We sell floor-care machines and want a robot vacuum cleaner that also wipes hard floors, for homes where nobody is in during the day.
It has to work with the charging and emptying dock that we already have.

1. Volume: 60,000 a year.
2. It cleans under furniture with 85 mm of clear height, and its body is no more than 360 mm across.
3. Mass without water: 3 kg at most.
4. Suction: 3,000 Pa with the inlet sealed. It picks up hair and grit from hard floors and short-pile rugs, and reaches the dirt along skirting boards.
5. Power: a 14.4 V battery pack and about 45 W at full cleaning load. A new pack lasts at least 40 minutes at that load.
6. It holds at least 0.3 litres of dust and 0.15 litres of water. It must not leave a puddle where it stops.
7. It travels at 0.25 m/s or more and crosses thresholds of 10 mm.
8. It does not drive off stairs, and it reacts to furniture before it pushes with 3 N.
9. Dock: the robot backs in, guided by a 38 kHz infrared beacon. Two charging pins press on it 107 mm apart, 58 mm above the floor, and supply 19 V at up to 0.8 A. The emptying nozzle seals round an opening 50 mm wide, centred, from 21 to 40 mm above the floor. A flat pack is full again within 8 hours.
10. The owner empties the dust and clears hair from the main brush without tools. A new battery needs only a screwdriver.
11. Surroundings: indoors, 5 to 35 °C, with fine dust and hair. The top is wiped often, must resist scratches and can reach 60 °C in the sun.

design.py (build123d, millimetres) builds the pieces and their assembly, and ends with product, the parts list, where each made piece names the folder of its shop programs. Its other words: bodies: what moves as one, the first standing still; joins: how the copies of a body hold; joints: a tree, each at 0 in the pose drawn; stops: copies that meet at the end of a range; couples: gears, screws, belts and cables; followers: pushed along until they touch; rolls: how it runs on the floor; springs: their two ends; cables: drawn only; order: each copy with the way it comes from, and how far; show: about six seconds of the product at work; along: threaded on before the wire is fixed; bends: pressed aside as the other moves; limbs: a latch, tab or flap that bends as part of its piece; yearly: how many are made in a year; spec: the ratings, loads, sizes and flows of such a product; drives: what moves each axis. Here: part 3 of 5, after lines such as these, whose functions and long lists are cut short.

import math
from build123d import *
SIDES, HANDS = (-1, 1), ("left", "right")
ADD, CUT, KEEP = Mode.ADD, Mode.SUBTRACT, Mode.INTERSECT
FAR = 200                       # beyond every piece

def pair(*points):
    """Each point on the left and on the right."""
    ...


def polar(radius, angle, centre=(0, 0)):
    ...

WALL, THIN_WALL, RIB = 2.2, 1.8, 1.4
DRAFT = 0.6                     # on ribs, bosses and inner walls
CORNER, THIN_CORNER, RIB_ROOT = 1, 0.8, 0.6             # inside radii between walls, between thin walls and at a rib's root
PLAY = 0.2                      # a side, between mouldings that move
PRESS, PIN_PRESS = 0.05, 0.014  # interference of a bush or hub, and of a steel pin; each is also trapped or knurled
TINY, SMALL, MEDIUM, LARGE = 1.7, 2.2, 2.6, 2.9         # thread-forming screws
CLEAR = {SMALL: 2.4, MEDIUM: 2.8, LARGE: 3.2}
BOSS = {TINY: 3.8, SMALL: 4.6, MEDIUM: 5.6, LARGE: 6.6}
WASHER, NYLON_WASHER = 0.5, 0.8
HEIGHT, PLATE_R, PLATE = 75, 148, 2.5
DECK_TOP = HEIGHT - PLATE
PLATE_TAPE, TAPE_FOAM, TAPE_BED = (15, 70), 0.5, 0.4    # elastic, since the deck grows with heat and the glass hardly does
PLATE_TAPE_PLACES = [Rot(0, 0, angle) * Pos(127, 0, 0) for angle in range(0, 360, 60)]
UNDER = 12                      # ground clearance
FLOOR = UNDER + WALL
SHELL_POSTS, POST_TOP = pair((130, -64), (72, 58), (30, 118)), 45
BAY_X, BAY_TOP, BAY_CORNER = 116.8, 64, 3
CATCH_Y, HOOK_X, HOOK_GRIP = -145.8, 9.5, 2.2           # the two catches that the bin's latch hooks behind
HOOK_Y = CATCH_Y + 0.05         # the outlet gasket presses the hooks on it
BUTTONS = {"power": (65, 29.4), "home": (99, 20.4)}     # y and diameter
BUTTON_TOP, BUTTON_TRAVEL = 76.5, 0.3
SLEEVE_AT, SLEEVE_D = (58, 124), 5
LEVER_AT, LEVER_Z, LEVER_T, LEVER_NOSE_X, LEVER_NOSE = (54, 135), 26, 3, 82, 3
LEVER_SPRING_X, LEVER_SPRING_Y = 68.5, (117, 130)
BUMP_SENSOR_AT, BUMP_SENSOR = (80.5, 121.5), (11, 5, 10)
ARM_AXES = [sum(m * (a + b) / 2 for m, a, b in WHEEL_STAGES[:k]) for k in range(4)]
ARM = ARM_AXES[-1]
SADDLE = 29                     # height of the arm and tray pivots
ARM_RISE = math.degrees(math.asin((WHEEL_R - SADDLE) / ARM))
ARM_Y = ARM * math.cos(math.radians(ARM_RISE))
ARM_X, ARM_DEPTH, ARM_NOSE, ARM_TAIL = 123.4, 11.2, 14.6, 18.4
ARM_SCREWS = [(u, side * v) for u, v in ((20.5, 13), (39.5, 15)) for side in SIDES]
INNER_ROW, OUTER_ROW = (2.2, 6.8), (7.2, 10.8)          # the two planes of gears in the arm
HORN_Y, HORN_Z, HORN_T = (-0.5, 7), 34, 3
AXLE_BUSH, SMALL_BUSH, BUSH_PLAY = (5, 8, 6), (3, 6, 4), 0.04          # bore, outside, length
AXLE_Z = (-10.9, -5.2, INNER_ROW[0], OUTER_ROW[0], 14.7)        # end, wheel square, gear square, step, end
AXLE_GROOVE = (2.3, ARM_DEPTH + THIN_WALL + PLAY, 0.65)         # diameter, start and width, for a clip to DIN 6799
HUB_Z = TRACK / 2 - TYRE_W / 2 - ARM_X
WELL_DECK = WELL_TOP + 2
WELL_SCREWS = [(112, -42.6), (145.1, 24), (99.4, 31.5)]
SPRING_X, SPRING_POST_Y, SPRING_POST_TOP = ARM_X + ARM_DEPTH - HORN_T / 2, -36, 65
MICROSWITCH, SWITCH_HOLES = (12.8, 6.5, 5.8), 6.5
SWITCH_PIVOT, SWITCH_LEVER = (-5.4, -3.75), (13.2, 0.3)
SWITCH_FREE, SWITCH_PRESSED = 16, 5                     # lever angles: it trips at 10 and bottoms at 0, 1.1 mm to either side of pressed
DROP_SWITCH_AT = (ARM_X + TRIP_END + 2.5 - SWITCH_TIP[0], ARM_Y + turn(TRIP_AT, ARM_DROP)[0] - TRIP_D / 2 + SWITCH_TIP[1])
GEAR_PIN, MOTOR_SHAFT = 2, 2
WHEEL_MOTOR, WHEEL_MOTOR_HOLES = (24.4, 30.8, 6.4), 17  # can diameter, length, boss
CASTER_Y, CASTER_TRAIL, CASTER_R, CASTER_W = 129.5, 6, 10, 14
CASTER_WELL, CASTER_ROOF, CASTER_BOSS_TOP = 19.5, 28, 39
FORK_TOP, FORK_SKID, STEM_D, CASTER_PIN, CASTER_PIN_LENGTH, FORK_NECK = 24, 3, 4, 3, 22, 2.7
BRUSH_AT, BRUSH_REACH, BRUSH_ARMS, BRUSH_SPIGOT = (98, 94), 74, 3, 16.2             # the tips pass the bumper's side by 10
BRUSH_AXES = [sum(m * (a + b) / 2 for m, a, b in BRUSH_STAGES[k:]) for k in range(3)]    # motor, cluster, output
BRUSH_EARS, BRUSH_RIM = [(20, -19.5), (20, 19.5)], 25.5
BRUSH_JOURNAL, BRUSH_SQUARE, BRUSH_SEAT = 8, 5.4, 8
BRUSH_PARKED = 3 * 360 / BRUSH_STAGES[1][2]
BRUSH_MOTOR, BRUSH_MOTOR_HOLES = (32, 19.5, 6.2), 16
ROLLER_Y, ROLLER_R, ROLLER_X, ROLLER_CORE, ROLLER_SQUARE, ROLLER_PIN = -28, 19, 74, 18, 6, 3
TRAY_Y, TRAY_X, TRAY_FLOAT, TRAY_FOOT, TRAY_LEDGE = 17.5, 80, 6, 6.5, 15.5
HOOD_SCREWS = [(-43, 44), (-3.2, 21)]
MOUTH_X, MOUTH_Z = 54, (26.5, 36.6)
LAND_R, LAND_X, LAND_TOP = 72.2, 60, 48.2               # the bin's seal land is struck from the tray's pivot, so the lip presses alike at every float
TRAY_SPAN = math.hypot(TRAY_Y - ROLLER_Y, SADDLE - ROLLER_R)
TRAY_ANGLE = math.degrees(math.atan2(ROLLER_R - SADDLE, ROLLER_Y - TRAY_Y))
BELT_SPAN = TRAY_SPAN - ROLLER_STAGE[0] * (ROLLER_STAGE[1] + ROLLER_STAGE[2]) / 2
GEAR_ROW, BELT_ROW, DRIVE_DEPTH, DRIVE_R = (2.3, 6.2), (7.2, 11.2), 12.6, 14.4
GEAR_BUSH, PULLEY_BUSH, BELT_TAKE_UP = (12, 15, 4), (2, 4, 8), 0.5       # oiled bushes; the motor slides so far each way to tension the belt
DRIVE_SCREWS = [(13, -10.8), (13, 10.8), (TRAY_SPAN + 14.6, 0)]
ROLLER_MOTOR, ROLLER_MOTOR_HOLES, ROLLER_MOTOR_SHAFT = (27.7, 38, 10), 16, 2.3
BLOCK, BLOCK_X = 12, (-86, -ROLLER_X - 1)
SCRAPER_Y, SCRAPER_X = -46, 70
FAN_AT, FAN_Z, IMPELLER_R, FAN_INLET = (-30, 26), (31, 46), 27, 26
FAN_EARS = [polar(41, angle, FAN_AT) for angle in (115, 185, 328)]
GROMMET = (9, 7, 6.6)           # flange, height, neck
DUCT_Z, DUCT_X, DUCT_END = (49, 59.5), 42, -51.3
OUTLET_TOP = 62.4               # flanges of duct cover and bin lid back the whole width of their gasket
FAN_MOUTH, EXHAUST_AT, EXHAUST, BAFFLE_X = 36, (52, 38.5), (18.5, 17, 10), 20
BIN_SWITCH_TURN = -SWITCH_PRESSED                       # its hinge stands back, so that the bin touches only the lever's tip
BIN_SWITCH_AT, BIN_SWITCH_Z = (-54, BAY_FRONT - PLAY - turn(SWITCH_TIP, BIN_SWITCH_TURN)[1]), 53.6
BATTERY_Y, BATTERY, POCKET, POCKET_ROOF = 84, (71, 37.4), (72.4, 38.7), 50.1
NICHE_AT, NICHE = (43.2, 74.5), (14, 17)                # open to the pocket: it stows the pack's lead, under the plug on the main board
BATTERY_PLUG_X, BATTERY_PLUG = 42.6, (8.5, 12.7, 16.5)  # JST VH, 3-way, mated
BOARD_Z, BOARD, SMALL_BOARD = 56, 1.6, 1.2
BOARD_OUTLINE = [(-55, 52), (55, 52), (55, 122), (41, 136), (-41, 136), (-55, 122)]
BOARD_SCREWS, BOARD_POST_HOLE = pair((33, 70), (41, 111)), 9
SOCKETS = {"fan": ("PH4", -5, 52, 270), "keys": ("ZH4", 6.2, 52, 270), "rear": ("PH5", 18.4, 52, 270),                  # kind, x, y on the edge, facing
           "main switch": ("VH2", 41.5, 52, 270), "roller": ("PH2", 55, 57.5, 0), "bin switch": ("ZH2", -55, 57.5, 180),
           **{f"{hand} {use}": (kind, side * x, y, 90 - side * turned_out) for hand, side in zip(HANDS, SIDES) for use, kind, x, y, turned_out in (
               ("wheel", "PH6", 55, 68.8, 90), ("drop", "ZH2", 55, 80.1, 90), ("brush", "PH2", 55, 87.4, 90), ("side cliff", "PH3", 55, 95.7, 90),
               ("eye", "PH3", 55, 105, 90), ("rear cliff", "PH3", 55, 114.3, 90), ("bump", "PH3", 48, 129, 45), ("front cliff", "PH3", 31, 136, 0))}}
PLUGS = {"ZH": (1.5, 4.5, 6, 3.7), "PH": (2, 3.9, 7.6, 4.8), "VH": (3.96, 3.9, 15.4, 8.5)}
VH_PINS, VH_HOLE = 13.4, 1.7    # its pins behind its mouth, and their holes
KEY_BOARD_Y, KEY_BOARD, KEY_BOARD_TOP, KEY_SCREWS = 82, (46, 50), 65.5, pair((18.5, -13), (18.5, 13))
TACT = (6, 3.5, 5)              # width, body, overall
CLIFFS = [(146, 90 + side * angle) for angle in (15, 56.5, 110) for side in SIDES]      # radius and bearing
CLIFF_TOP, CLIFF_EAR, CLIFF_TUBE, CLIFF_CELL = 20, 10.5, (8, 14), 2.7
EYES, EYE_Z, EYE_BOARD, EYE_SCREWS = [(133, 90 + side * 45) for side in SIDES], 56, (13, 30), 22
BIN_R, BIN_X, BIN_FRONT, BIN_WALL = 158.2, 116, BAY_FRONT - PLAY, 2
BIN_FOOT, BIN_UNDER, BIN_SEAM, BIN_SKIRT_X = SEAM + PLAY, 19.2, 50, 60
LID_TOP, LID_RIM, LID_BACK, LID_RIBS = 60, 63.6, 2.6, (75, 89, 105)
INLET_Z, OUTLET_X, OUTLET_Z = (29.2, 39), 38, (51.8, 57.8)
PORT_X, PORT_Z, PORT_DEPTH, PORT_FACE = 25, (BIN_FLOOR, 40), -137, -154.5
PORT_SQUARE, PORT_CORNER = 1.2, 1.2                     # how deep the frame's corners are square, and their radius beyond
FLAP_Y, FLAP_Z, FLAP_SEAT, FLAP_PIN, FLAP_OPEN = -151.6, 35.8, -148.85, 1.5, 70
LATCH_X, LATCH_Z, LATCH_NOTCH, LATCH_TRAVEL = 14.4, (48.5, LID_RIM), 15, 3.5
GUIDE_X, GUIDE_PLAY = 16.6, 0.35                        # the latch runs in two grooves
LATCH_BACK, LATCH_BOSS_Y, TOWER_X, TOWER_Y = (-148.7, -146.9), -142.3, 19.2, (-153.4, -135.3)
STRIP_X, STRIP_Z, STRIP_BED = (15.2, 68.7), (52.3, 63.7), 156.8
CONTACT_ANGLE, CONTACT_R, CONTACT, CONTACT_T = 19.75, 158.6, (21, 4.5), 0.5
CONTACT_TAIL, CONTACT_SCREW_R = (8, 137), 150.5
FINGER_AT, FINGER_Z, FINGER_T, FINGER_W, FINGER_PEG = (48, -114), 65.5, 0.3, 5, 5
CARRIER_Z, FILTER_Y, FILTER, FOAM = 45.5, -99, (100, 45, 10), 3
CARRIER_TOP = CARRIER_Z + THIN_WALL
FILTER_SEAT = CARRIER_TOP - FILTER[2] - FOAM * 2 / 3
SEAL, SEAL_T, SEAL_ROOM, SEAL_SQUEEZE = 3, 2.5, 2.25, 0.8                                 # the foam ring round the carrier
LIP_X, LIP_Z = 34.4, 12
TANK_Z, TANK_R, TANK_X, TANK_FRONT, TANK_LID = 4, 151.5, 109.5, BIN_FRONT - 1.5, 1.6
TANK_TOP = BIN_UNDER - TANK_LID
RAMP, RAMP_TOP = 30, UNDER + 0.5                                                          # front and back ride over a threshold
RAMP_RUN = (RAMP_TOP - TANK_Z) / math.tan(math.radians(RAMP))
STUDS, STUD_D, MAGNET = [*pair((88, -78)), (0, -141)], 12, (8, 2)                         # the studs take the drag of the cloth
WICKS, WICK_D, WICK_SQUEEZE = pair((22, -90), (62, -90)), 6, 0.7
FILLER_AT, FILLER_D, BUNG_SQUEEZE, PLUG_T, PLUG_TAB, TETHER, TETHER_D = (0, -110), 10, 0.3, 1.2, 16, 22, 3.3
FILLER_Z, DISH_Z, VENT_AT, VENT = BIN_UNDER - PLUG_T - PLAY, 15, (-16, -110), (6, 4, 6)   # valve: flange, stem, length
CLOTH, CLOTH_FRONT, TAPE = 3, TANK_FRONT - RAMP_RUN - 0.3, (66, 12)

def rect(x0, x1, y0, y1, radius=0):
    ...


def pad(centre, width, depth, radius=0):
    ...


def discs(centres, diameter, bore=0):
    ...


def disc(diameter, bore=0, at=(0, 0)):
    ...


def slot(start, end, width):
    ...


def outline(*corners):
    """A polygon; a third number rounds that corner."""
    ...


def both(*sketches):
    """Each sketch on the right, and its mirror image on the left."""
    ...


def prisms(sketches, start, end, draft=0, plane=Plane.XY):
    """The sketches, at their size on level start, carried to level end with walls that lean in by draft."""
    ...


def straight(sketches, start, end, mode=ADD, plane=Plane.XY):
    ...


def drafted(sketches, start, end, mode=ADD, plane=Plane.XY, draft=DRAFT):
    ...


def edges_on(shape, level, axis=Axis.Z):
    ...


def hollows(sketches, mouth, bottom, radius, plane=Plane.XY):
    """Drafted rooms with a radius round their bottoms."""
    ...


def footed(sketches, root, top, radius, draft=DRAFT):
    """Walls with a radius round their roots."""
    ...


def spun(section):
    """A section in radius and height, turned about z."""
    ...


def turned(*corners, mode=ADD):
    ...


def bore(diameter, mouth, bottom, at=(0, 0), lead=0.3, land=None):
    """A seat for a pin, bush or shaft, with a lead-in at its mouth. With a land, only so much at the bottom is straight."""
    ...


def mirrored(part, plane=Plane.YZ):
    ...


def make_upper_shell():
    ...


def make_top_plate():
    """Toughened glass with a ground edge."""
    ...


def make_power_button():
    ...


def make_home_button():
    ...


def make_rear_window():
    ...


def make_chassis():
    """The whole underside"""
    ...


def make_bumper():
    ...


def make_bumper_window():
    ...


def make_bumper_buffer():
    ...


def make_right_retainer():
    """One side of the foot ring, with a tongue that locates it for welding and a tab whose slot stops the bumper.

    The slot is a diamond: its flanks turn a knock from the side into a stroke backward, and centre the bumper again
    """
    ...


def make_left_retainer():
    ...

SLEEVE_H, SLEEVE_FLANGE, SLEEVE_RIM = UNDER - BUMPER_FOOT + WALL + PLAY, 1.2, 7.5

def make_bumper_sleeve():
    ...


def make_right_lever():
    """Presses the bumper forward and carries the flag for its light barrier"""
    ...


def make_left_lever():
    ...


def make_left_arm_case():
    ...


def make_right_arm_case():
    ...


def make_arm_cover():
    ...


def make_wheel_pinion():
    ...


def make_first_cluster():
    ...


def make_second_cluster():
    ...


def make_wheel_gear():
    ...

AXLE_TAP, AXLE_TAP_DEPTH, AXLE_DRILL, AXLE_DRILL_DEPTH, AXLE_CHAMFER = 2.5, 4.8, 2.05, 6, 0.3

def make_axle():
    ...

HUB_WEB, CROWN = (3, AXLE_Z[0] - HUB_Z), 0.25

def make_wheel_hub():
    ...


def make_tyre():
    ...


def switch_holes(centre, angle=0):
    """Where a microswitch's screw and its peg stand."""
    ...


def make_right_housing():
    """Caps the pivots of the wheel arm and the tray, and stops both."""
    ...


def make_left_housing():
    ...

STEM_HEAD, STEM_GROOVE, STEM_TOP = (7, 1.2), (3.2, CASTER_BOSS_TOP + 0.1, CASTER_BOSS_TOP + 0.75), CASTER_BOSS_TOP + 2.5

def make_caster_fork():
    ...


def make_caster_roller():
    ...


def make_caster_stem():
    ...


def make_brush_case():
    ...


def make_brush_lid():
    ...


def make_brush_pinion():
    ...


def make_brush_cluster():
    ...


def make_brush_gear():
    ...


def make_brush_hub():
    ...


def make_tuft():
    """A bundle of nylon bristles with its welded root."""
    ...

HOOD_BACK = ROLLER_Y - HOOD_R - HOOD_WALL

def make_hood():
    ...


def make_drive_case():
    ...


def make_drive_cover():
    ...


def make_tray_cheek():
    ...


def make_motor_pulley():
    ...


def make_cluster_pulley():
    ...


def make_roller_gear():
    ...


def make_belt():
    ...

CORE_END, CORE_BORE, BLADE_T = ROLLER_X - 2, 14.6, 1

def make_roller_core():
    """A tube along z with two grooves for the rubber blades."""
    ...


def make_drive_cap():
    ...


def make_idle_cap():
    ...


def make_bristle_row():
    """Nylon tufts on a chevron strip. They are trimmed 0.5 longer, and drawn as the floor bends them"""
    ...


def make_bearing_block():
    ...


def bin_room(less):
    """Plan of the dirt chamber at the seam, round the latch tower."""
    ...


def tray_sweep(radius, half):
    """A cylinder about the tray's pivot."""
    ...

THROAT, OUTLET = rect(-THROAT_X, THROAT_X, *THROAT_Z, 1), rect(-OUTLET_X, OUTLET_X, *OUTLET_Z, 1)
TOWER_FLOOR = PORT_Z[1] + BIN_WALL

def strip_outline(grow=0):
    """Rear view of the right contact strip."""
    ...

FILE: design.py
def make_right_strip():
    x, z = CONTACT_R * math.sin(math.radians(CONTACT_ANGLE)), LID_TOP + CONTACT_T - CONTACT[1] / 2
    with BuildPart() as strip:
        straight(disc(2 * BIN_R + 0.2, 2 * STRIP_BED + 0.1), 0, HEIGHT)
        straight(strip_outline(), 120, FAR, KEEP, Plane.XZ)
        # A flat seat for the contact, and a slot for its tail
        seat = slot((x - 7.6, z), (x + 7.6, z), CONTACT[1] - 0.3) & rect(0, FAR, 0, LID_TOP - 0.6)
        bed = prisms(Rot(0, 0, CONTACT_ANGLE) * pad((0, -CONTACT_R + 0.6), 30, 1.2), 0, HEIGHT)[0]
        add(prisms(seat, 120, FAR, plane=Plane.XZ)[0] & bed)
        straight(rect(x - CONTACT_NECK / 2 - 0.6, x + CONTACT_NECK / 2 - 0.2, LID_TOP - 0.6, LID_TOP + 0.6), 120, FAR, CUT, Plane.XZ)
    return strip.part


def make_left_strip():
    return mirrored(make_right_strip())


CONTACT_NECK = 16               # the bend to the tail forms the pad's upper edge


def contact_pad():
    """Seen from behind, with the underside of the tail at height 0."""
    (width, height), t = CONTACT, CONTACT_T
    return outline((-width / 2, t - height, 2.1), (width / 2, t - height, 2.1), (width / 2, -t - 0.1, 1.2), (-width / 2, -t - 0.1, 1.2))


def contact_tail():
    half, length = CONTACT_TAIL[0] / 2, CONTACT_R - CONTACT_TAIL[1]
    edge = [(CONTACT_NECK / 2, 1), (CONTACT_NECK / 2, 3, 0.5), (half, 6, 1), (half, length, 2)]
    return outline(*edge, *((-x, *rest) for x, *rest in reversed(edge))) - disc(CLEAR[SMALL], at=(0, CONTACT_R - CONTACT_SCREW_R))


def make_contact():
    """The tail lies on z = 0 along +y; the pad hangs down with its back on y = 0."""
    t, half = CONTACT_T, CONTACT_NECK / 2
    with BuildPart() as contact:
        straight(contact_pad(), 0, t, plane=Plane.XZ)
        straight(outline((-t, -2), (0, -2), (0, 0, t), (2, 0), (2, t), (-t, t, 2 * t)), -half, half, plane=Plane.YZ)
        straight(contact_tail(), 0, t)
    return contact.part


# The finger runs back from its screw: flat root, ramp down, knee on the contact, toe up
FINGER_ROOT, FINGER_RAMP, FINGER_TOE, FINGER_BEND = (-9, 4), 16, 5, 1
FINGER_ANGLES, FINGER_PRELOAD = (17.5, 57), 6


def finger_holes():
    return [disc(CLEAR[SMALL]), disc(2, at=(0, FINGER_PEG))]


def make_finger():
    down, up = FINGER_ANGLES
    with BuildPart() as finger:
        with BuildSketch(Plane.YZ):
            with BuildLine():
                root = Line((-FINGER_ROOT[0], -FINGER_T / 2), (-FINGER_ROOT[1], -FINGER_T / 2))
                heel = JernArc(root @ 1, root % 1, FINGER_BEND + FINGER_T / 2, down)
                ramp = Line(heel @ 1, heel @ 1 + heel % 1 * FINGER_RAMP)
                knee = JernArc(ramp @ 1, ramp % 1, FINGER_BEND + FINGER_T / 2, -up)
                Line(knee @ 1, knee @ 1 + knee % 1 * FINGER_TOE)
            trace(line_width=FINGER_T)
        extrude(amount=FINGER_W / 2, both=True)
        straight(finger_holes(), -1, 1, CUT)
    return finger.part


def make_latch():
    """A finger cup that slides down, with two hooks on a shelf behind it."""
    (low, high), (back, front) = LATCH_Z, LATCH_BACK
    nose = TOWER_Y[1] - 2.4
    with BuildPart() as latch:
        drafted(outline((-LATCH_X, high), (-LATCH_X, low, 2.6), (LATCH_X, low, 2.6), (LATCH_X, high)), -back, BIN_R + 2, plane=Plane.XZ)
        drafted(outline((-LATCH_X + 2, high - 1.3), (-LATCH_X + 2, low + 1.7, 1.5), (LATCH_X - 2, low + 1.7, 1.5), (LATCH_X - 2, high - 1.3)), BIN_R + 2, -back, CUT, Plane.XZ)
        straight(disc(2 * BIN_R + 0.8), 0, HEIGHT, KEEP)
        # Guide plate, forked shelf, and hooks with a lead-in of 22 degrees
        straight(rect(-GUIDE_X, GUIDE_X, TOWER_FLOOR + LATCH_TRAVEL + PLAY, high), -back, -front, plane=Plane.XZ)
        drafted(rect(-13, 13, LID_TOP - 2, LID_TOP), -front, -nose, plane=Plane.XZ)
        drafted(rect(-2.7, 2.7, LID_TOP - 4, LID_TOP + 2), -nose, -LATCH_BOSS_Y + 2.6, CUT, Plane.XZ)
        tip = BAY_TOP + HOOK_GRIP
        hook = outline((front, LID_TOP - 1), (front, high), (HOOK_Y, high), (HOOK_Y, tip), (CATCH_Y + 0.7, tip), (nose - 0.4, high - 0.2), (nose - 0.4, LID_TOP - 1))
        for side in SIDES:
            add(prisms(hook, 0, side * 20, plane=Plane.YZ)[0] & prisms(pad((side * HOOK_X, LID_TOP), 3, 30), -front, -nose, DRAFT, Plane.XZ)[0])
    return latch.part


PORT_FRAME = (PORT_X - 0.15, PORT_Z[0] + 0.15, PORT_Z[1] - 0.15)
FLAP_X, FLAP_EYE, FLAP_ROOF = PORT_X - 1.8, 1.9, PORT_FRAME[2] - 1.3 - FLAP_Z


def make_port_frame():
    half, low, high = PORT_FRAME
    with BuildPart() as frame:
        drafted(rect(-half, half, low, high), -PORT_FACE, -PORT_FACE - PORT_SQUARE, plane=Plane.XZ)
        drafted(rect(-half, half, low, high, PORT_CORNER), -PORT_FACE, -PORT_DEPTH, plane=Plane.XZ)
        chamfer(edges_on(frame, PORT_DEPTH, Axis.Y), 0.7)       # leads it into the bin, clear of the radius there
        drafted(rect(-half + 1.4, half - 1.4, low + 1.3, high - 1.3), -PORT_FACE, -FLAP_SEAT, CUT, Plane.XZ)
        fillet(edges_on(frame, FLAP_SEAT, Axis.Y).sort_by(Axis.Z)[-1], THIN_CORNER)
        straight(THROAT, -FLAP_SEAT, -FLAP_SEAT - 1.6, CUT, Plane.XZ)
        add(hollows(rect(-half + 1.6, half - 1.6, low + 1.5, high - 1.5), -PORT_DEPTH, -FLAP_SEAT - 1.6, THIN_CORNER, Plane.XZ), mode=CUT)
        straight(disc(FLAP_PIN - PIN_PRESS, at=(FLAP_Y, FLAP_Z)), -PORT_X, PORT_X, CUT, Plane.YZ)
    return frame.part


def make_port_flap():
    """Drawn about its pin, which runs along x. A lug on each eye meets the frame's roof when it is open."""
    seat, foot, reach = FLAP_SEAT - FLAP_Y, PORT_FRAME[1] + 1.6 - FLAP_Z, 3.3
    lug = polar(reach, 180 - math.degrees(math.asin(FLAP_ROOF / reach)) + FLAP_OPEN)
    with BuildPart() as flap:
        straight(rect(seat - 1.5, seat, foot, -1.3), -FLAP_X, FLAP_X, plane=Plane.YZ)
        eye = disc(2 * FLAP_EYE) + outline((0, FLAP_EYE), (seat, 0), (seat, -3), (seat - 1.5, -3), (lug[0] + 0.2, lug[1] - 0.6), lug)
        for side in SIDES:
            straight(eye - disc(FLAP_PIN + PLAY), side * (FLAP_X - 4), side * FLAP_X, plane=Plane.YZ)
    return flap.part


FLAP_WIRE, FLAP_COIL, FLAP_WRAP, FLAP_PITCH, FLAP_LEGS, FLAP_PRELOAD = 0.3, 1.1, 8 * 360 + 61, 0.36, (3.3, 8), 60
FLAP_SPRING_LENGTH = FLAP_PITCH * FLAP_WRAP / 360


def make_flap_spring():
    """Wound about z from its long leg, which lies on the flap, to its short one under the roof."""
    with BuildPart() as spring:
        straight(disc(2 * FLAP_COIL + FLAP_WIRE, 2 * FLAP_COIL - FLAP_WIRE), -FLAP_WIRE / 2, FLAP_SPRING_LENGTH + FLAP_WIRE / 2)
        for angle, z, length in ((0, 0, -FLAP_LEGS[1]), (FLAP_WRAP, FLAP_SPRING_LENGTH, FLAP_LEGS[0])):
            straight(disc(FLAP_WIRE - 0.02), 0, length, plane=Plane((*polar(FLAP_COIL, angle), z), z_dir=(*polar(1, angle + 90), 0)))
    return spring.part


def make_carrier():
    """Closes the dirt chamber and holds the filters; a rim backs its seal, and two fins lift it out"""
    width, depth, _ = FILTER
    with BuildPart() as carrier:
        straight(bin_room(0.4), CARRIER_Z, CARRIER_TOP)
        straight(bin_room(SEAL_ROOM) - bin_room(SEAL_ROOM + RIB), CARRIER_TOP, BIN_SEAM - 0.4)
        add(footed(both(pad((75, -88), RIB + 0.2, 24)), CARRIER_TOP, LID_TOP - 4, THIN_CORNER))
        add(footed(pad((0, FILTER_Y), width + 3.8, depth + 3.8, 2), CARRIER_Z, FILTER_SEAT - 1.6, THIN_CORNER))
        add(hollows(pad((0, FILTER_Y), width + 0.4, depth + 0.4, 0.9), CARRIER_TOP, FILTER_SEAT, RIB_ROOT), mode=CUT)
        with BuildSketch(Plane.XY.offset(FILTER_SEAT)):
            with Locations((0, FILTER_Y)), GridLocations(8, 10.2, 12, 4):
                Rectangle(6.6, 8.8)
        extrude(amount=-1.6, mode=CUT)
    return carrier.part


def make_pleated_filter():
    """The foam strip round its frame, which fills the gap to the carrier, is left undrawn"""
    width, depth, height = FILTER
    folds = 40
    crest = [((k / folds - 0.5) * (width - 2), 1 + (height - 3) * (k % 2)) for k in range(folds + 1)]
    with BuildPart() as element:
        straight(pad((0, 0), width, depth, 0.5) - pad((0, 0), width - 3, depth - 3), 0, height)
        straight(outline(*crest, *((x, z + 1.4) for x, z in reversed(crest))), 1 - depth / 2, depth / 2 - 1, plane=Plane.XZ)
    return element.part


def tank_outline(less=0):
    return disc(2 * (TANK_R - less)) & rect(-TANK_X + less, TANK_X - less, -FAR, TANK_FRONT - less, 6 - less)


def tank_hull(less):
    """The tank with its two ramps and its bevelled lip, or, less its wall, the room for the water."""
    slope, knee, r = math.tan(math.radians(RAMP)), RAMP_TOP + less / math.cos(math.radians(RAMP)), BIN_R - 0.3 - less
    ramp = lambda edge, back: outline((back, 0), (edge - knee / slope, 0), (edge + 20, knee + 20 * slope), (back, knee + 20 * slope))
    tub = prisms(tank_outline(less), TANK_TOP, TANK_Z + less, DRAFT)[0] & spun(ramp(TANK_R, 0)) & prisms(ramp(TANK_FRONT, -FAR), -FAR, FAR, plane=Plane.YZ)[0]
    if less:
        tub = tub.fillet(THIN_CORNER, tub.edges() - edges_on(tub, TANK_TOP))
    flank = outline((-LIP_X + less, TANK_TOP), (-LIP_X + 1.8 + less, LIP_Z + less, 1), (LIP_X - 1.8 - less, LIP_Z + less, 1), (LIP_X - less, TANK_TOP))
    rim = spun(outline((0, TANK_TOP), (r, TANK_TOP), (r - 0.1, LIP_Z + less + 1.3), (r - 2.4, LIP_Z + less - 1), (0, LIP_Z + less - 1)))
    return tub + (prisms(flank, 120, FAR, plane=Plane.XZ)[0] & rim)


def make_tank():
    """Holds 0.17 litres; only its lip shows."""
    floor = TANK_Z + THIN_WALL
    with BuildPart() as tank:
        add(tank_hull(0))
        add(tank_hull(THIN_WALL), mode=CUT)
        # Baffles that carry the lid, and wick collars
        add(footed(both(pad((42, -98), RIB, 46)), floor, TANK_TOP, RIB_ROOT))
        straight(discs(WICKS, WICK_D + 3), floor, floor + 1.2)
        straight(discs(WICKS, WICK_D - WICK_SQUEEZE), TANK_Z, floor + 1.2, CUT)
    return tank.part


def make_tank_lid():
    """Welded on the tank. The plug and the vent valve lie in a recess, and a dish lets a finger under the plug's tab"""
    (x, y), socket = FILLER_AT, BIN_FOOT - MAGNET[1]
    recess = lambda grow: rect(VENT_AT[0] - 6 - grow, x + TETHER + 5 + grow, y - 9.5 - grow, y + 9.5 + grow, 4 + grow)
    dish = lambda grow: rect(x - 9 - grow, x + 9 + grow, y + 9 - grow, y + 28 + grow, 3 + grow)
    anchor = (x + TETHER, y)
    with BuildPart() as lid:
        straight([tank_outline(), disc(2 * BIN_R - 0.6) & rect(-LIP_X, LIP_X, -FAR, -120)], TANK_TOP, BIN_UNDER)
        straight(tank_outline(THIN_WALL + 0.1) - tank_outline(THIN_WALL + 1.2) - rect(-LIP_X, LIP_X, -FAR, -120), TANK_TOP, TANK_TOP - 1.2)
        straight([recess(TANK_LID), discs(STUDS, STUD_D + 2 * PLAY + 2 * TANK_LID)], TANK_TOP, FILLER_Z - TANK_LID - PLAY)
        drafted([dish(TANK_LID), disc(TETHER_D + 3, at=anchor)], TANK_TOP, DISH_Z - TANK_LID)
        drafted(discs(STUDS, MAGNET[0] + 3), TANK_TOP, socket - 1.4)
        straight(recess(0), BIN_UNDER, FILLER_Z, CUT)
        drafted(dish(0), BIN_UNDER, DISH_Z, CUT)
        for at in STUDS:
            bore(STUD_D + 2 * PLAY, BIN_UNDER, BIN_FOOT, at)
        straight(discs(STUDS, MAGNET[0] + 0.1), BIN_FOOT, socket, CUT)
        bore(FILLER_D - BUNG_SQUEEZE, FILLER_Z, DISH_Z, FILLER_AT)
        bore(TETHER_D - BUNG_SQUEEZE, FILLER_Z, DISH_Z - 0.3, anchor)
        bore(VENT[1] - BUNG_SQUEEZE, FILLER_Z, DISH_Z, VENT_AT)
    return lid.part


def make_tank_plug():
    """A hollow bung that peels out by its tab and stays on its tether"""
    r = FILLER_D / 2
    with BuildPart() as plug:
        straight([disc(FILLER_D + 5), rect(-4.5, 4.5, 0, PLUG_TAB, 3), slot((0, 0), (TETHER, 0), 3), disc(TETHER_D + 3, at=(TETHER, 0))], 0, PLUG_T)
        turned((r, 0), (r, -2.8), (r - 0.5, -3.6), (r - 1.1, -3.6), (r - 1.2, 0))
        add(Pos(TETHER, 0) * spun(outline((0, 0), (TETHER_D / 2, 0), (TETHER_D / 2, -2.3), (TETHER_D / 2 - 0.4, -2.8), (0, -2.8))))
    return plug.part


LIP_PAD, LIP_T, LIP_PRESS, LIP_FLARE, LIP_SILL = 2, 0.6, 0.4, 60, 25
LIP_ROOT = LIP_T / math.cos(math.radians(LIP_FLARE))
GASKET_PLACE = Plane.XZ.offset(-HOOD_BACK).location


def lip_reach():
    """The cylinder that the lip's edge lies on, in the gasket's own place."""
    return GASKET_PLACE.inverse() * tray_sweep(LAND_R + LIP_PRESS, FAR)


def make_inlet_gasket():
    """A flared lip of 25 Shore A.

    It is drawn as far into the land as it is pressed; suction adds to that. It rings the inlet at every float."""
    ring = lambda out: rect(-MOUTH_X - out, MOUTH_X + out, LIP_SILL - out, MOUTH_Z[1] + out, 2 + out)
    with BuildPart() as gasket:
        straight(ring(LIP_ROOT) - ring(0), 0, LIP_PAD)
        add(prisms(ring(LIP_ROOT), LIP_PAD, 6, -LIP_FLARE)[0] - prisms(ring(0), LIP_PAD, 6, -LIP_FLARE)[0])
        add(lip_reach(), mode=KEEP)
    return gasket.part


# Pieces cut from soft sheet: outline and thickness

def cut_sheet(sketch, thickness):
    with BuildPart() as sheet:
        straight(sketch, 0, thickness)
    return sheet.part


OUTLET_FOAM, FAN_FOAM, BATTERY_FOAM, FELT = 4, 4.5, 3, 1


def make_carrier_seal():
    with BuildSketch() as ring:
        add(bin_room(0))
        offset(amount=SEAL - SEAL_ROOM)
        add(bin_room(SEAL_ROOM), mode=CUT)
    return cut_sheet(ring.sketch, SEAL_T)


def make_outlet_gasket():
    return cut_sheet(rect(-DUCT_X, DUCT_X, DUCT_Z[0], OUTLET_TOP, 3) - rect(-OUTLET_X, OUTLET_X, OUTLET_Z[0] + 0.4, OUTLET_Z[1], 1), OUTLET_FOAM)


def make_plate_tape():
    """Acrylic foam, adhesive on both faces."""
    return cut_sheet(pad((0, 0), *PLATE_TAPE, 2), TAPE_FOAM)


def make_exhaust_filter():
    """Open-cell foam on the blower's mouth: it breaks the jet and keeps fine dust off the board."""
    return cut_sheet(pad((0, 0), *EXHAUST[:2], 1), EXHAUST[2])


def make_fan_gasket():
    return cut_sheet(disc(FAN_INLET + 12, FAN_INLET), FAN_FOAM)


def make_battery_pad():
    return cut_sheet(pad((0, 0), BATTERY[0] - 8, BATTERY[1] - 8, 3), BATTERY_FOAM)


def make_foam_filter():
    return cut_sheet(pad((0, 0), *FILTER[:2], 1), FOAM)


def make_inlet_flap():
    return cut_sheet(rect(-MOUTH_X - 2, MOUTH_X + 2, INLET_Z[0] - 2, INLET_Z[1] + 5, 2), 0.5)


def make_blade():
    return cut_sheet(rect(ROLLER_CORE / 2, ROLLER_R - 0.3, 1 - CORE_END, CORE_END - 1, 0.5), BLADE_T)


def make_scraper():
    return cut_sheet(rect(-SCRAPER_X, SCRAPER_X, 0.4, TRAY_FOOT, 0.5), BLADE_T)


def make_felt_ring():
    return cut_sheet(disc(16, 8.6), FELT)


def make_wick():
    return cut_sheet(disc(WICK_D), 5)


def make_mop_cloth():
    """Its pile is drawn as the floor presses it"""
    return cut_sheet(disc(2 * (TANK_R - RAMP_RUN - 0.5)) & rect(-TANK_X + 2, TANK_X - 2, -FAR, CLOTH_FRONT, 4), CLOTH)


def make_hook_tape():
    return cut_sheet(pad((0, 0), *TAPE, 2), TANK_Z - CLOTH)


# Coil springs: wire, outside diameter, active coils, free and fitted length

# The suspension spring is drawn between post and horn, and its hooks reach 10.6 further, round both
# So it is stretched by 45 at 0.22 N/mm, and presses its wheel down with 7 of the 10 N that the wheel carries.
SUSPENSION_SPRING = (0.8, 8, 44, 49, ARM_Y + HORN_Y[0] - SPRING_POST_Y - BOSS[MEDIUM] / 2 - 0.05)
LEVER_SPRING = (0.35, 5, 11, 21, LEVER_SPRING_Y[1] - LEVER_SPRING_Y[0] - 0.2)
LATCH_SPRING = (0.5, 6.8, 7, 23, LID_TOP - 2 - TOWER_FLOOR)


def tube(outside, inside, length):
    with BuildPart() as part:
        straight(disc(outside, inside), 0, length)
    return part.part


def coil(wire, outside, coils, free, fitted):
    return tube(outside, outside - 2 * wire, fitted)


def make_suspension_spring():
    return coil(*SUSPENSION_SPRING)


def make_lever_spring():
    return coil(*LEVER_SPRING)


def make_latch_spring():
    return coil(*LATCH_SPRING)


# Circuit boards, bare

def board_blank(sketch, holes, thickness):
    with BuildPart() as board:
        straight(sketch, 0, thickness)
        straight([disc(d, at=at) for at, d in holes], 0, thickness, CUT)
    return board.part


BOARD_HOLES = [*((at, CLEAR[SMALL] + PLAY) for at in BOARD_SCREWS), *((at, BOARD_POST_HOLE) for at in SHELL_POSTS[4:])]
KEY_OUTLINE = [(x * KEY_BOARD[0] / 2, y * KEY_BOARD[1] / 2) for x, y in ((-1, -1), (1, -1), (1, 1), (-1, 1))]
KEY_HOLES = [(at, CLEAR[SMALL]) for at in KEY_SCREWS]
CLIFF_OUTLINE = [(-CLIFF_EAR - 3, -4), (-CLIFF_EAR - 1, -6.2), (4, -6.2), (4, 6.2), (-CLIFF_EAR - 1, 6.2), (-CLIFF_EAR - 3, 4)]
CLIFF_HOLES = [((-CLIFF_EAR, 0), CLEAR[SMALL])]
EYE_OUTLINE = [(x * EYE_BOARD[0] / 2, y * EYE_BOARD[1] / 2) for x, y in ((-1, -1), (1, -1), (1, 1), (-1, 1))]
EYE_HOLES = [((0, side * EYE_SCREWS / 2), CLEAR[SMALL]) for side in SIDES]
KEY_WIRES, CLIFF_WIRES, EYE_WIRES = (13, -22), (-5.6, 0), (-4.3, 0)        # where each harness is soldered in


def make_main_board():
    (_, x, y, _), pitch = SOCKETS["main switch"], PLUGS["VH"][0]
    pins = [*((BATTERY_PLUG_X, NICHE_AT[1] + k * pitch) for k in (-1, 0, 1)), *((x + side * pitch / 2, y + VH_PINS) for side in SIDES)]
    return board_blank(outline(*BOARD_OUTLINE), [*BOARD_HOLES, *((at, VH_HOLE) for at in pins)], BOARD)


def make_key_board():
    return board_blank(outline(*KEY_OUTLINE), KEY_HOLES, SMALL_BOARD)


def make_cliff_board():
    return board_blank(outline(*CLIFF_OUTLINE), CLIFF_HOLES, SMALL_BOARD)


def make_eye_board():
    return board_blank(outline(*EYE_OUTLINE), EYE_HOLES, SMALL_BOARD)


# Bought parts, to their catalogue sizes

def pan_screw(d, length, head, height, tip, tip_length):
    with BuildPart() as screw:
        turned((0, -length), (tip / 2, -length), (d / 2, tip_length - length), (d / 2, 0), (head / 2, 0), (head / 2, 0.55 * height), (0.32 * head, height), (0, height))
        straight([pad((0, 0), 0.55 * head, 0.14 * head), pad((0, 0), 0.14 * head, 0.55 * head)], height, 0.45 * height, CUT)
    return screw.part


def make_tapping(d, length):
    return pan_screw(d, length, round(1.9 * d, 1), round(0.83 * d, 2), 0.2 * d, 0.8 * d)


def make_machine_screw(d, length):
    head, height = {2: (4, 1.6), 2.5: (5, 2.1), 3: (5.6, 2.4)}[d]
    return pan_screw(d, length, head, height, 0.76 * d, 0.12 * d)


def make_pin(d, length):
    with BuildPart() as pin:
        straight(disc(d), 0, length)
        chamfer(pin.edges().filter_by(GeomType.CIRCLE), d / 10)
    return pin.part


def make_bush(inside, outside, length):
    return tube(outside, inside, length)


def make_washer(inside, outside, thickness):
    return tube(outside, inside, thickness)


def make_e_clip(groove, outside):
    with BuildPart() as clip:
        straight(disc(outside, groove) - outline((0, 0), (4, -2.6), (4, 2.6)), 0, 0.6)
    return clip.part


MOTOR_TAP_DEPTH = 4


def motor_can(size, holes, tap, shaft):
    """Front face on z = 0, can below it."""
    diameter, length, boss = size
    turned((0, 1.6), (boss / 2, 1.6), (boss / 2, 0), (diameter / 2, 0, 1), (diameter / 2, -length + 2.5), (diameter / 2 - 0.3, -length + 2.5),
           (diameter / 2 - 0.3, -length), (boss / 2, -length), (boss / 2, -length - 1.5), (0, -length - 1.5))
    straight(discs([(0, side * holes / 2) for side in SIDES], tap), 0, -MOTOR_TAP_DEPTH, CUT)
    straight(disc(shaft + 0.04), 2, -length - 5, CUT)


def motor_threads(holes, tap, pitch):
    return [{"male": False, "d": tap, "pitch": pitch, "from": [0, side * holes / 2, 0], "to": [0, side * holes / 2, -MOTOR_TAP_DEPTH]} for side in SIDES]


ENCODER_Z = -WHEEL_MOTOR[1] - 2


def make_wheel_motor():
    with BuildPart() as motor:
        motor_can(WHEEL_MOTOR, WHEEL_MOTOR_HOLES, 3, MOTOR_SHAFT)
        straight([pad((side * 9.5, 0), 1, 2.5) for side in SIDES], -WHEEL_MOTOR[1], ENCODER_Z)
        straight(disc(24, 7), ENCODER_Z, ENCODER_Z - 1.2)                                   # Hall board
        straight([Rot(0, 0, angle) * pad((9.2, 0), 1.6, 4) for angle in (-45, 45)], ENCODER_Z - 1.2, ENCODER_Z - 5)
    return motor.part


def make_wheel_rotor():
    with BuildPart() as rotor:
        straight(disc(MOTOR_SHAFT), ENCODER_Z - 5, INNER_ROW[1])
        straight(disc(14), ENCODER_Z - 2, ENCODER_Z - 5)                                    # magnet disc
    return rotor.part


def plain_motor(size, holes, tap, shaft):
    with BuildPart() as motor:
        motor_can(size, holes, tap, shaft)
        straight([pad((side * (size[0] / 2 - 4), 0), 0.6, 2.5) for side in SIDES], -size[1], -size[1] - 2.5)    # terminals
    return motor.part


def make_brush_motor():
    return plain_motor(BRUSH_MOTOR, BRUSH_MOTOR_HOLES, 2, MOTOR_SHAFT)


def make_roller_motor():
    return plain_motor(ROLLER_MOTOR, ROLLER_MOTOR_HOLES, 2.5, ROLLER_MOTOR_SHAFT)


def make_shaft(d, behind, ahead):
    with BuildPart() as rotor:
        straight(disc(d), -behind, ahead)
    return rotor.part


def volute(less, mouth):
    radius = lambda angle: 29.8 + 4.7 * (36 - angle) / 306 - less
    with BuildSketch() as sketch:
        with BuildLine():
            for start in (36, -66, -168):
                ThreePointArc(*(polar(radius(angle), angle) for angle in (start, start - 51, start - 102)))
            tongue = polar(radius(36), 36)
            Polyline((0, radius(-270)), (mouth, radius(-270)), (mouth, tongue[1] + 1.6 * less), (tongue[0] - less, tongue[1] + 1.6 * less + 1e-3), tongue)
        make_face()
    return sketch.sketch


FAN_MOTOR, FAN_SHAFT = (32, 11), 3


def make_fan_housing():
    low, high = FAN_Z
    ears = [(x - FAN_AT[0], y - FAN_AT[1]) for x, y in FAN_EARS]
    with BuildPart() as fan:
        straight(volute(0, FAN_MOUTH), low, high)
        straight([slot((0.7 * x, 0.7 * y), (x, y), 11) for x, y in ears], low, low + 2)
        straight(volute(1.4, FAN_MOUTH + 4), low + 2, high - 2, CUT)
        straight(disc(FAN_MOTOR[0]), low, low - FAN_MOTOR[1])
        straight([disc(FAN_INLET - 2)], high, high - 2, CUT)
        straight([disc(FAN_SHAFT + 0.04), discs(ears, GROMMET[2])], low - FAN_MOTOR[1] + 1, low + 2, CUT)
    return fan.part


def make_impeller():
    low, high = FAN_Z[0] + 2.6, FAN_Z[1] - 2.6
    with BuildPart() as impeller:
        turned((0, FAN_Z[0] - FAN_MOTOR[1] + 1), (FAN_SHAFT / 2, FAN_Z[0] - FAN_MOTOR[1] + 1), (FAN_SHAFT / 2, low), (IMPELLER_R, low),
               (IMPELLER_R, low + 1), (9, low + 1), (2.5, low + 6), (0, low + 6))
        with BuildSketch(Plane.XY.offset(low + 1)):
            with BuildLine():
                for k in range(9):
                    ThreePointArc(*(polar(r, 40 * k + sweep) for r, sweep in ((12.5, 0), (19.5, 32), (IMPELLER_R - 0.6, 54))))
            trace(line_width=0.9)
        extrude(amount=high - low - 2)
        straight(disc(2 * IMPELLER_R, FAN_INLET - 2), high - 1, high)
    return impeller.part


def make_grommet():
    flange, height, neck = GROMMET
    hole = BOSS[SMALL] / 2 + 0.08
    with BuildPart() as grommet:
        turned((hole, 0), (flange / 2, 0), (flange / 2, 2.5), (neck / 2, 2.5), (neck / 2, 4.5), (flange / 2, 4.5), (flange / 2, height), (hole, height))
    return grommet.part


def make_battery():
    """Four 18650 cells and their protection board in a shrink sleeve."""
    length, side = BATTERY
    with BuildPart() as pack:
        straight([discs(pair((side / 4, side / 4), (side / 4, 3 * side / 4)), side / 2), pad((0, side / 2), side - 5, side - 5, 7)], -length / 2, length / 2, plane=Plane.YZ)
    return pack.part


def make_microswitch():
    """Lies on its side, with its lever toward -y."""
    width, depth, height = MICROSWITCH
    with BuildPart() as switch:
        straight(pad((0, 0), width, depth), 0, height)
        for start, end in ((0, 0.9), (height - 0.9, height)):
            straight(pad(SWITCH_PIVOT, 2, 1.6), start, end)
        straight([discs(switch_holes((0, 0)), 2), disc(0.86, at=SWITCH_PIVOT)], 0, height, CUT)
    return switch.part


def make_switch_lever():
    length, thickness = SWITCH_LEVER
    with BuildPart() as lever:
        straight(disc(0.8), 0, MICROSWITCH[2])
        straight(rect(0, length, -thickness / 2, thickness / 2), 1, MICROSWITCH[2] - 1)
    return lever.part


def make_battery_plug():
    """A top-entry header with the pack's plug in it, hanging from z = 0; its latch faces the pocket."""
    width, depth, length = BATTERY_PLUG
    with BuildPart() as plug:
        straight(rect(2 - width / 2, width / 2, -depth / 2, depth / 2), 0, -length)
        straight(rect(-width / 2, 0, -3, 3), 0, 3 - length)
    return plug.part


def make_magnet():
    with BuildPart() as magnet:
        straight(disc(MAGNET[0]), 0, MAGNET[1])
    return magnet.part


def make_vent_valve():
    """A duckbill. The tank is otherwise shut, so its 0.12 kPa of head cannot draw air in."""
    flange, stem, length = VENT
    with BuildPart() as valve:
        turned((0, 0.8), (flange / 2, 0.8), (flange / 2, 0), (stem / 2, 0), (stem / 2, -length), (0, -length))
        straight(both(outline((stem / 2 + 0.1, -2.5), (0.4, -length), (stem / 2 + 0.1, -length))), -stem, stem, CUT, Plane.XZ)
        straight(disc(stem - 2), 0.8, -3, CUT)
    return valve.part


def make_bump_sensor():
    width, depth, height = BUMP_SENSOR
    with BuildPart() as sensor:
        straight(pad((0, 0), width, depth), 0, height)
        straight(pad((0, 0), 5, depth), 3.6, height, CUT)
    return sensor.part


RECEIVER, RECEIVER_AT = (10, 5, 4.2), (0, -149.3, 68.9)


def make_receiver():
    with BuildPart() as receiver:
        straight(pad((0, 0), *RECEIVER[:2]), 0, -RECEIVER[2])
        with Locations((0, -RECEIVER[1] / 2, -RECEIVER[2] / 2 + 0.3)):
            Sphere(1.6)
    return receiver.part


def make_rocker_switch():
    with BuildPart() as switch:
        straight(pad((0, 0), 21, 15), 0, 2)
        straight(pad((0, 0), 19, 12.7), 0, -11)
        straight([pad((side * 3.5, 0), 0.8, 4.8) for side in SIDES], -11, -17.1)
        straight(outline((-8, 2), (8.3, 2), (8.3, 5), (-8, 2.6)), -5, 5, plane=Plane.XZ)
    return switch.part


def make_tact_body():
    with BuildPart() as body:
        straight(pad((0, 0), TACT[0], TACT[0]), 0, TACT[1])
        straight(disc(3.6), TACT[1], 1, CUT)
    return body.part


def make_tact_plunger():
    with BuildPart() as plunger:
        straight(disc(3.5), 1 + BUTTON_TRAVEL, TACT[2])
    return plunger.part


PLUG_OUT = 2                    # how far a mated plug stands out of its header


def make_plug(kind):
    """A header with its plug in it; the mouth is at the origin and faces +x."""
    pitch, ends, depth, height = PLUGS[kind[:2]]
    width = pitch * (int(kind[2]) - 1) + ends
    with BuildPart() as plug:
        straight(rect(-depth, 0, -width / 2, width / 2), 0, height)
        straight(rect(0, PLUG_OUT, 0.3 - width / 2, width / 2 - 0.3), 0.5, height - 0.4)
        straight(pad((-1.5, 0), 3, width - 3), height, height - 0.5, CUT)
    return plug.part


# Places

FLIP = Rot(180, 0, 0)
ALONG_X, ALONG_Y = Rot(0, 90, 0), Rot(-90, 0, 0)
ARM_PLACES = [Plane((side * ARM_X, ARM_Y, SADDLE), x_dir=(0, *polar(1, 180 - ARM_RISE)), z_dir=(side, 0, 0)).location for side in SIDES]
AXLE_PLACES = [arm * Pos(ARM, 0) for arm in ARM_PLACES]
BRUSH_PLACES = [Pos(side * BRUSH_AT[0], BRUSH_AT[1]) * Rot(0, 0, 90 + side * 90) for side in SIDES]
HUB_PLACES = [unit * Rot(0, 0, side * BRUSH_PARKED) for unit, side in zip(BRUSH_PLACES, SIDES)]
BRUSH_MOTOR_PLACES = [unit * Pos(BRUSH_AXES[0], 0, BRUSH_RIM + THIN_WALL) * FLIP for unit in BRUSH_PLACES]
LEFT_END, RIGHT_END = (Plane.YZ.offset(side * TRAY_X).location for side in SIDES)
DRIVE_PLACE = RIGHT_END * Pos(TRAY_Y, SADDLE) * Rot(0, 0, TRAY_ANGLE)
ROLLER_PLACE = DRIVE_PLACE * Pos(TRAY_SPAN, 0, -TRAY_X)
ROLLER_ENDS = [ROLLER_PLACE * FLIP * Pos(0, 0, CORE_END), ROLLER_PLACE * Pos(0, 0, CORE_END)]
BLOCK_PLACE = Plane.YZ.offset(BLOCK_X[0]).location * Pos(ROLLER_Y, ROLLER_R)

CASTER_AXLE = Pos(0, CASTER_Y - CASTER_TRAIL, CASTER_R) * ALONG_X
CLIFF_PLACES = [Rot(0, 0, angle) * Pos(r, 0) for r, angle in CLIFFS]
EYE_PLACES = [Rot(0, 0, angle) * Pos(r, 0, EYE_Z) * FLIP for r, angle in EYES]
CONTACT_PLACES = [Rot(0, 0, side * CONTACT_ANGLE) * Pos(0, -CONTACT_R, LID_TOP) for side in SIDES]
FLAP_SPRING_PLACE = Plane.YZ.offset(-FLAP_SPRING_LENGTH / 2).location * Pos(FLAP_Y, FLAP_Z)
SOCKET_PLACES = {use: Pos(x, y, BOARD_Z + BOARD) * Rot(0, 0, facing) for use, (_, x, y, facing) in SOCKETS.items()}
SWITCH_PLACES = [Pos(-DROP_SWITCH_AT[0], DROP_SWITCH_AT[1], WELL_DECK) * Rot(0, 0, 180), Pos(*DROP_SWITCH_AT, WELL_DECK + MICROSWITCH[2]) * FLIP,
                 Pos(*BIN_SWITCH_AT, BIN_SWITCH_Z) * Rot(0, 0, BIN_SWITCH_TURN)]
SWITCH_ANGLES = (SWITCH_FREE, SWITCH_FREE, SWITCH_PRESSED)
SWITCH_LEVERS = [place * Pos(*SWITCH_PIVOT) * Rot(0, 0, -angle) for place, angle in zip(SWITCH_PLACES, SWITCH_ANGLES)]
TAPE_PLACES = [*(Pos(k * (TAPE[0] + 2), CLOTH_FRONT - TAPE[1] / 2, CLOTH) for k in (-1, 0, 1)),         # three along the cloth's leading edge, two behind
               *(Rot(0, 0, side * 20) * Pos(0, -124, CLOTH) for side in SIDES)]
SPRING_Z = SADDLE + HORN_Z
LATCH_SEAT = (0, LATCH_BOSS_Y, TOWER_FLOOR)
LEVER_TOP = LEVER_Z + 6 + PLAY


def from_above(points, z):
    return [Pos(x, y, z) for x, y in points]


def from_below(points, z):
    return [Pos(x, y, z) * FLIP for x, y in points]


def plug_places(kind):
    return [SOCKET_PLACES[use] for use, socket in SOCKETS.items() if socket[0] == kind]


def set_out(piece, places):
    return [place * piece for place in places]


if __name__ == "__main__":
    small, medium, long_medium, large = make_tapping(SMALL, 6.5), make_tapping(MEDIUM, 8), make_tapping(MEDIUM, 10), make_tapping(LARGE, 9.5)
    washer, gear_pin, felt_ring, microswitch = make_washer(3.2, 7, WASHER), make_pin(GEAR_PIN, 12), make_felt_ring(), make_microswitch()
    assembly = Compound(children=[
        Location() * make_chassis(),  # Chassis-1
        Location() * make_upper_shell(),  # Upper shell-1
        *set_out(make_plate_tape(), [place * Pos(0, 0, DECK_TOP - TAPE_BED) for place in PLATE_TAPE_PLACES]),  # Plate tape
        Pos(0, 0, DECK_TOP) * make_top_plate(),  # Top plate-1
        Location() * make_rear_window(),  # Rear window-1
        Pos(RECEIVER_AT) * make_receiver(),  # Dock receiver-1
        *set_out(large, from_below(SHELL_POSTS, POST_TOP - WALL)),  # Shell screw
        Pos(0, BUTTONS["power"][0]) * make_power_button(),  # Power button-1
        Pos(0, BUTTONS["home"][0]) * make_home_button(),  # Home button-1
        Pos(0, KEY_BOARD_Y, KEY_BOARD_TOP - SMALL_BOARD) * make_key_board(),  # Key board-1
        *set_out(make_tact_body(), [Pos(0, y, KEY_BOARD_TOP) for y, _ in BUTTONS.values()]),  # Key switch
        *set_out(make_tact_plunger(), [Pos(0, y, KEY_BOARD_TOP) for y, _ in BUTTONS.values()]),  # Key plunger
        *set_out(small, from_below([(x, KEY_BOARD_Y + y) for x, y in KEY_SCREWS], KEY_BOARD_TOP - SMALL_BOARD)),  # Key board screw
        *set_out(make_eye_board(), EYE_PLACES),  # Eye board
        *set_out(small, [eye * Pos(*at, SMALL_BOARD) for eye in EYE_PLACES for at, _ in EYE_HOLES]),  # Eye board screw
        *set_out(make_finger(), from_above(pair(FINGER_AT), FINGER_Z)),  # Charging finger
        *set_out(make_tapping(SMALL, 5), from_below(pair(FINGER_AT), FINGER_Z - FINGER_T)),  # Finger screw

        Location() * make_bumper(),  # Bumper-1
        Location() * make_bumper_window(),  # Bumper window-1
        Location() * make_bumper_buffer(),  # Bumper buffer-1
        Location() * make_left_retainer(),  # Left bumper retainer-1
        Location() * make_right_retainer(),  # Right bumper retainer-1
        *set_out(make_bumper_sleeve(), from_above(pair(SLEEVE_AT), UNDER - SLEEVE_H - SLEEVE_FLANGE)),  # Bumper sleeve
        *set_out(long_medium, from_below(pair(SLEEVE_AT), UNDER - SLEEVE_H - SLEEVE_FLANGE)),  # Bumper screw
        Pos(-LEVER_AT[0], LEVER_AT[1], LEVER_Z) * make_left_lever(),  # Left lever-1
        Pos(*LEVER_AT, LEVER_Z) * make_right_lever(),  # Right lever-1
        *set_out(washer, from_above(pair(LEVER_AT), LEVER_TOP)),  # Lever washer
        *set_out(small, from_above(pair(LEVER_AT), LEVER_TOP + WASHER)),  # Lever screw
        *set_out(make_lever_spring(), [Pos(side * LEVER_SPRING_X, LEVER_SPRING_Y[0] + 0.2, LEVER_Z + LEVER_T / 2) * ALONG_Y for side in SIDES]),  # Lever spring
        *set_out(make_bump_sensor(), from_above(pair(BUMP_SENSOR_AT), FLOOR)),  # Bump sensor

        Location() * make_left_housing(),  # Left wheel housing-1
        Location() * make_right_housing(),  # Right wheel housing-1
        *set_out(medium, from_above(pair(*WELL_SCREWS), SADDLE + 2)),  # Housing screw
        ARM_PLACES[0] * make_left_arm_case(),  # Left arm case-1
        ARM_PLACES[1] * make_right_arm_case(),  # Right arm case-1
        *set_out(make_arm_cover(), ARM_PLACES),  # Arm cover
        *set_out(small, [arm * Pos(*at, ARM_DEPTH + THIN_WALL) for arm in ARM_PLACES for at in ARM_SCREWS]),  # Arm screw
        *set_out(make_wheel_motor(), ARM_PLACES),  # Wheel motor
        *set_out(make_wheel_rotor(), ARM_PLACES),  # Wheel rotor
        *set_out(make_machine_screw(3, 5), [arm * Pos(0, side * WHEEL_MOTOR_HOLES / 2, THIN_WALL) for arm in ARM_PLACES for side in SIDES]),  # Wheel motor screw
        *set_out(make_wheel_pinion(), ARM_PLACES),  # Wheel pinion
        *set_out(make_first_cluster(), [arm * Pos(ARM_AXES[1], 0) for arm in ARM_PLACES]),  # First cluster
        *set_out(make_second_cluster(), [arm * Pos(ARM_AXES[2], 0) for arm in ARM_PLACES]),  # Second cluster
        *set_out(gear_pin, [arm * Pos(u, 0, 0.3) for arm in ARM_PLACES for u in ARM_AXES[1:3]]),  # Arm gear pin
        *set_out(make_wheel_gear(), AXLE_PLACES),  # Wheel gear
        *set_out(make_axle(), AXLE_PLACES),  # Axle
        *set_out(make_e_clip(AXLE_GROOVE[0], 6), [axle * Pos(0, 0, AXLE_GROOVE[1] + 0.02) for axle in AXLE_PLACES]),  # Axle clip
        *set_out(make_bush(*AXLE_BUSH), [axle * Pos(0, 0, AXLE_Z[1] + PLAY) for axle in AXLE_PLACES]),  # Axle bush
        *set_out(make_bush(*SMALL_BUSH), [axle * Pos(0, 0, OUTER_ROW[0] + PLAY) for axle in AXLE_PLACES]),  # Axle tip bush
        *set_out(make_wheel_hub(), [axle * Pos(0, 0, HUB_Z) for axle in AXLE_PLACES]),  # Wheel hub
        *set_out(make_tyre(), [axle * Pos(0, 0, HUB_Z) for axle in AXLE_PLACES]),  # Tyre
        *set_out(make_machine_screw(AXLE_TAP, 6), [axle * Pos(0, 0, HUB_Z + HUB_WEB[0]) * FLIP for axle in AXLE_PLACES]),  # Wheel screw
        *set_out(make_suspension_spring(), [Pos(side * SPRING_X, ARM_Y + HORN_Y[0] - SUSPENSION_SPRING[4], SPRING_Z) * ALONG_Y for side in SIDES]),  # Suspension spring
        *set_out(washer, from_above(pair((SPRING_X, SPRING_POST_Y)), SPRING_POST_TOP)),  # Spring washer
        *set_out(medium, from_above(pair((SPRING_X, SPRING_POST_Y)), SPRING_POST_TOP + WASHER)),  # Spring screw
        *set_out(microswitch, SWITCH_PLACES[:2]),  # Drop switch

        Pos(0, CASTER_Y) * make_caster_fork(),  # Caster fork-1
        Pos(0, CASTER_Y) * make_caster_stem(),  # Caster stem-1
        Pos(0, CASTER_Y, CASTER_ROOF - NYLON_WASHER) * make_washer(4.3, 9, NYLON_WASHER),  # Caster washer-1
        Pos(0, CASTER_Y, STEM_GROOVE[1] + 0.02) * make_e_clip(STEM_GROOVE[0], 7),  # Caster clip-1
        CASTER_AXLE * make_caster_roller(),  # Caster roller-1
        CASTER_AXLE * Pos(0, 0, -CASTER_PIN_LENGTH / 2) * make_pin(CASTER_PIN, CASTER_PIN_LENGTH),  # Caster pin-1

        *set_out(make_brush_case(), BRUSH_PLACES),  # Brush case
        *set_out(make_brush_lid(), BRUSH_PLACES),  # Brush lid
        *set_out(long_medium, [unit * Pos(*at, BRUSH_RIM + THIN_WALL) for unit in BRUSH_PLACES for at in BRUSH_EARS]),  # Brush unit screw
        *set_out(make_brush_motor(), BRUSH_MOTOR_PLACES),  # Brush motor
        *set_out(make_shaft(MOTOR_SHAFT, BRUSH_MOTOR[1] + 1, 7.5), BRUSH_MOTOR_PLACES),  # Brush rotor
        *set_out(make_machine_screw(2, 4), [motor * Pos(0, side * BRUSH_MOTOR_HOLES / 2, THIN_WALL) for motor in BRUSH_MOTOR_PLACES for side in SIDES]),  # Brush motor screw
        *set_out(make_brush_pinion(), [unit * Pos(BRUSH_AXES[0], 0) for unit in BRUSH_PLACES]),  # Brush pinion
        *set_out(make_brush_cluster(), [unit * Pos(BRUSH_AXES[1], 0) for unit in BRUSH_PLACES]),  # Brush cluster
        *set_out(gear_pin, [unit * Pos(BRUSH_AXES[1], 0, FLOOR) for unit in BRUSH_PLACES]),  # Brush gear pin
        *set_out(make_brush_gear(), HUB_PLACES),  # Brush gear
        *set_out(felt_ring, [*(unit * Pos(0, 0, UNDER - 0.5) for unit in BRUSH_PLACES), *(end * Pos(0, 0, 2) for end in ROLLER_ENDS)]),  # Felt ring
        *set_out(make_brush_hub(), HUB_PLACES),  # Brush hub
        *set_out(make_tuft(), [hub * Rot(0, 0, 360 * k / BRUSH_ARMS) for hub in HUB_PLACES for k in range(BRUSH_ARMS)]),  # Brush tuft
        *set_out(medium, from_below(pair(BRUSH_AT), BRUSH_SEAT - 1.6)),  # Brush screw

        Location() * make_hood(),  # Tray hood-1
        LEFT_END * make_tray_cheek(),  # Tray cheek-1
        RIGHT_END * make_drive_case(),  # Drive case-1
        RIGHT_END * make_drive_cover(),  # Drive cover-1
        *set_out(medium, [end * Pos(*at, 2 * side) * Rot(90 - 90 * side, 0, 0) for end, side in zip((LEFT_END, RIGHT_END), SIDES) for at in HOOD_SCREWS]),  # Hood screw
        *set_out(small, [DRIVE_PLACE * Pos(*at, DRIVE_DEPTH + 1.6) for at in DRIVE_SCREWS]),  # Drive cover screw
        DRIVE_PLACE * make_roller_motor(),  # Roller motor-1
        DRIVE_PLACE * make_shaft(ROLLER_MOTOR_SHAFT, ROLLER_MOTOR[1] + 1, BELT_ROW[1] + 1),  # Roller rotor-1
        *set_out(make_machine_screw(2.5, 5), [DRIVE_PLACE * Pos(0, side * ROLLER_MOTOR_HOLES / 2, 2) for side in SIDES]),  # Roller motor screw
        DRIVE_PLACE * make_motor_pulley(),  # Motor pulley-1
        DRIVE_PLACE * make_belt(),  # Belt-1
        DRIVE_PLACE * Pos(BELT_SPAN, 0) * make_cluster_pulley(),  # Cluster pulley-1
        DRIVE_PLACE * Pos(BELT_SPAN, 0, GEAR_ROW[0] + 0.6) * make_bush(GEAR_PIN + BUSH_PLAY, *PULLEY_BUSH[1:]),  # Pulley bush-1
        DRIVE_PLACE * Pos(BELT_SPAN, 0) * make_pin(GEAR_PIN, 14),  # Pulley pin-1
        DRIVE_PLACE * Pos(TRAY_SPAN, 0) * make_roller_gear(),  # Roller gear-1
        DRIVE_PLACE * Pos(TRAY_SPAN, 0, GEAR_ROW[0] - 0.1 - GEAR_BUSH[2]) * make_bush(*GEAR_BUSH),  # Roller gear bush-1
        ROLLER_PLACE * make_roller_core(),  # Roller core-1
        ROLLER_ENDS[0] * make_idle_cap(),  # Idle cap-1
        ROLLER_ENDS[1] * make_drive_cap(),  # Drive cap-1
        ROLLER_ENDS[0] * Pos(0, 0, -5) * make_pin(ROLLER_PIN, 16),  # Roller pin-1
        *set_out(make_blade(), [ROLLER_PLACE * Rot(0, 0, side * 90) * Pos(0, BLADE_T / 2) * Rot(90, 0, 0) for side in SIDES]),  # Roller blade
        *set_out(make_bristle_row(), [ROLLER_PLACE * Rot(0, 0, angle) for angle in (0, 180)]),  # Bristle row
        BLOCK_PLACE * make_bearing_block(),  # Bearing block-1
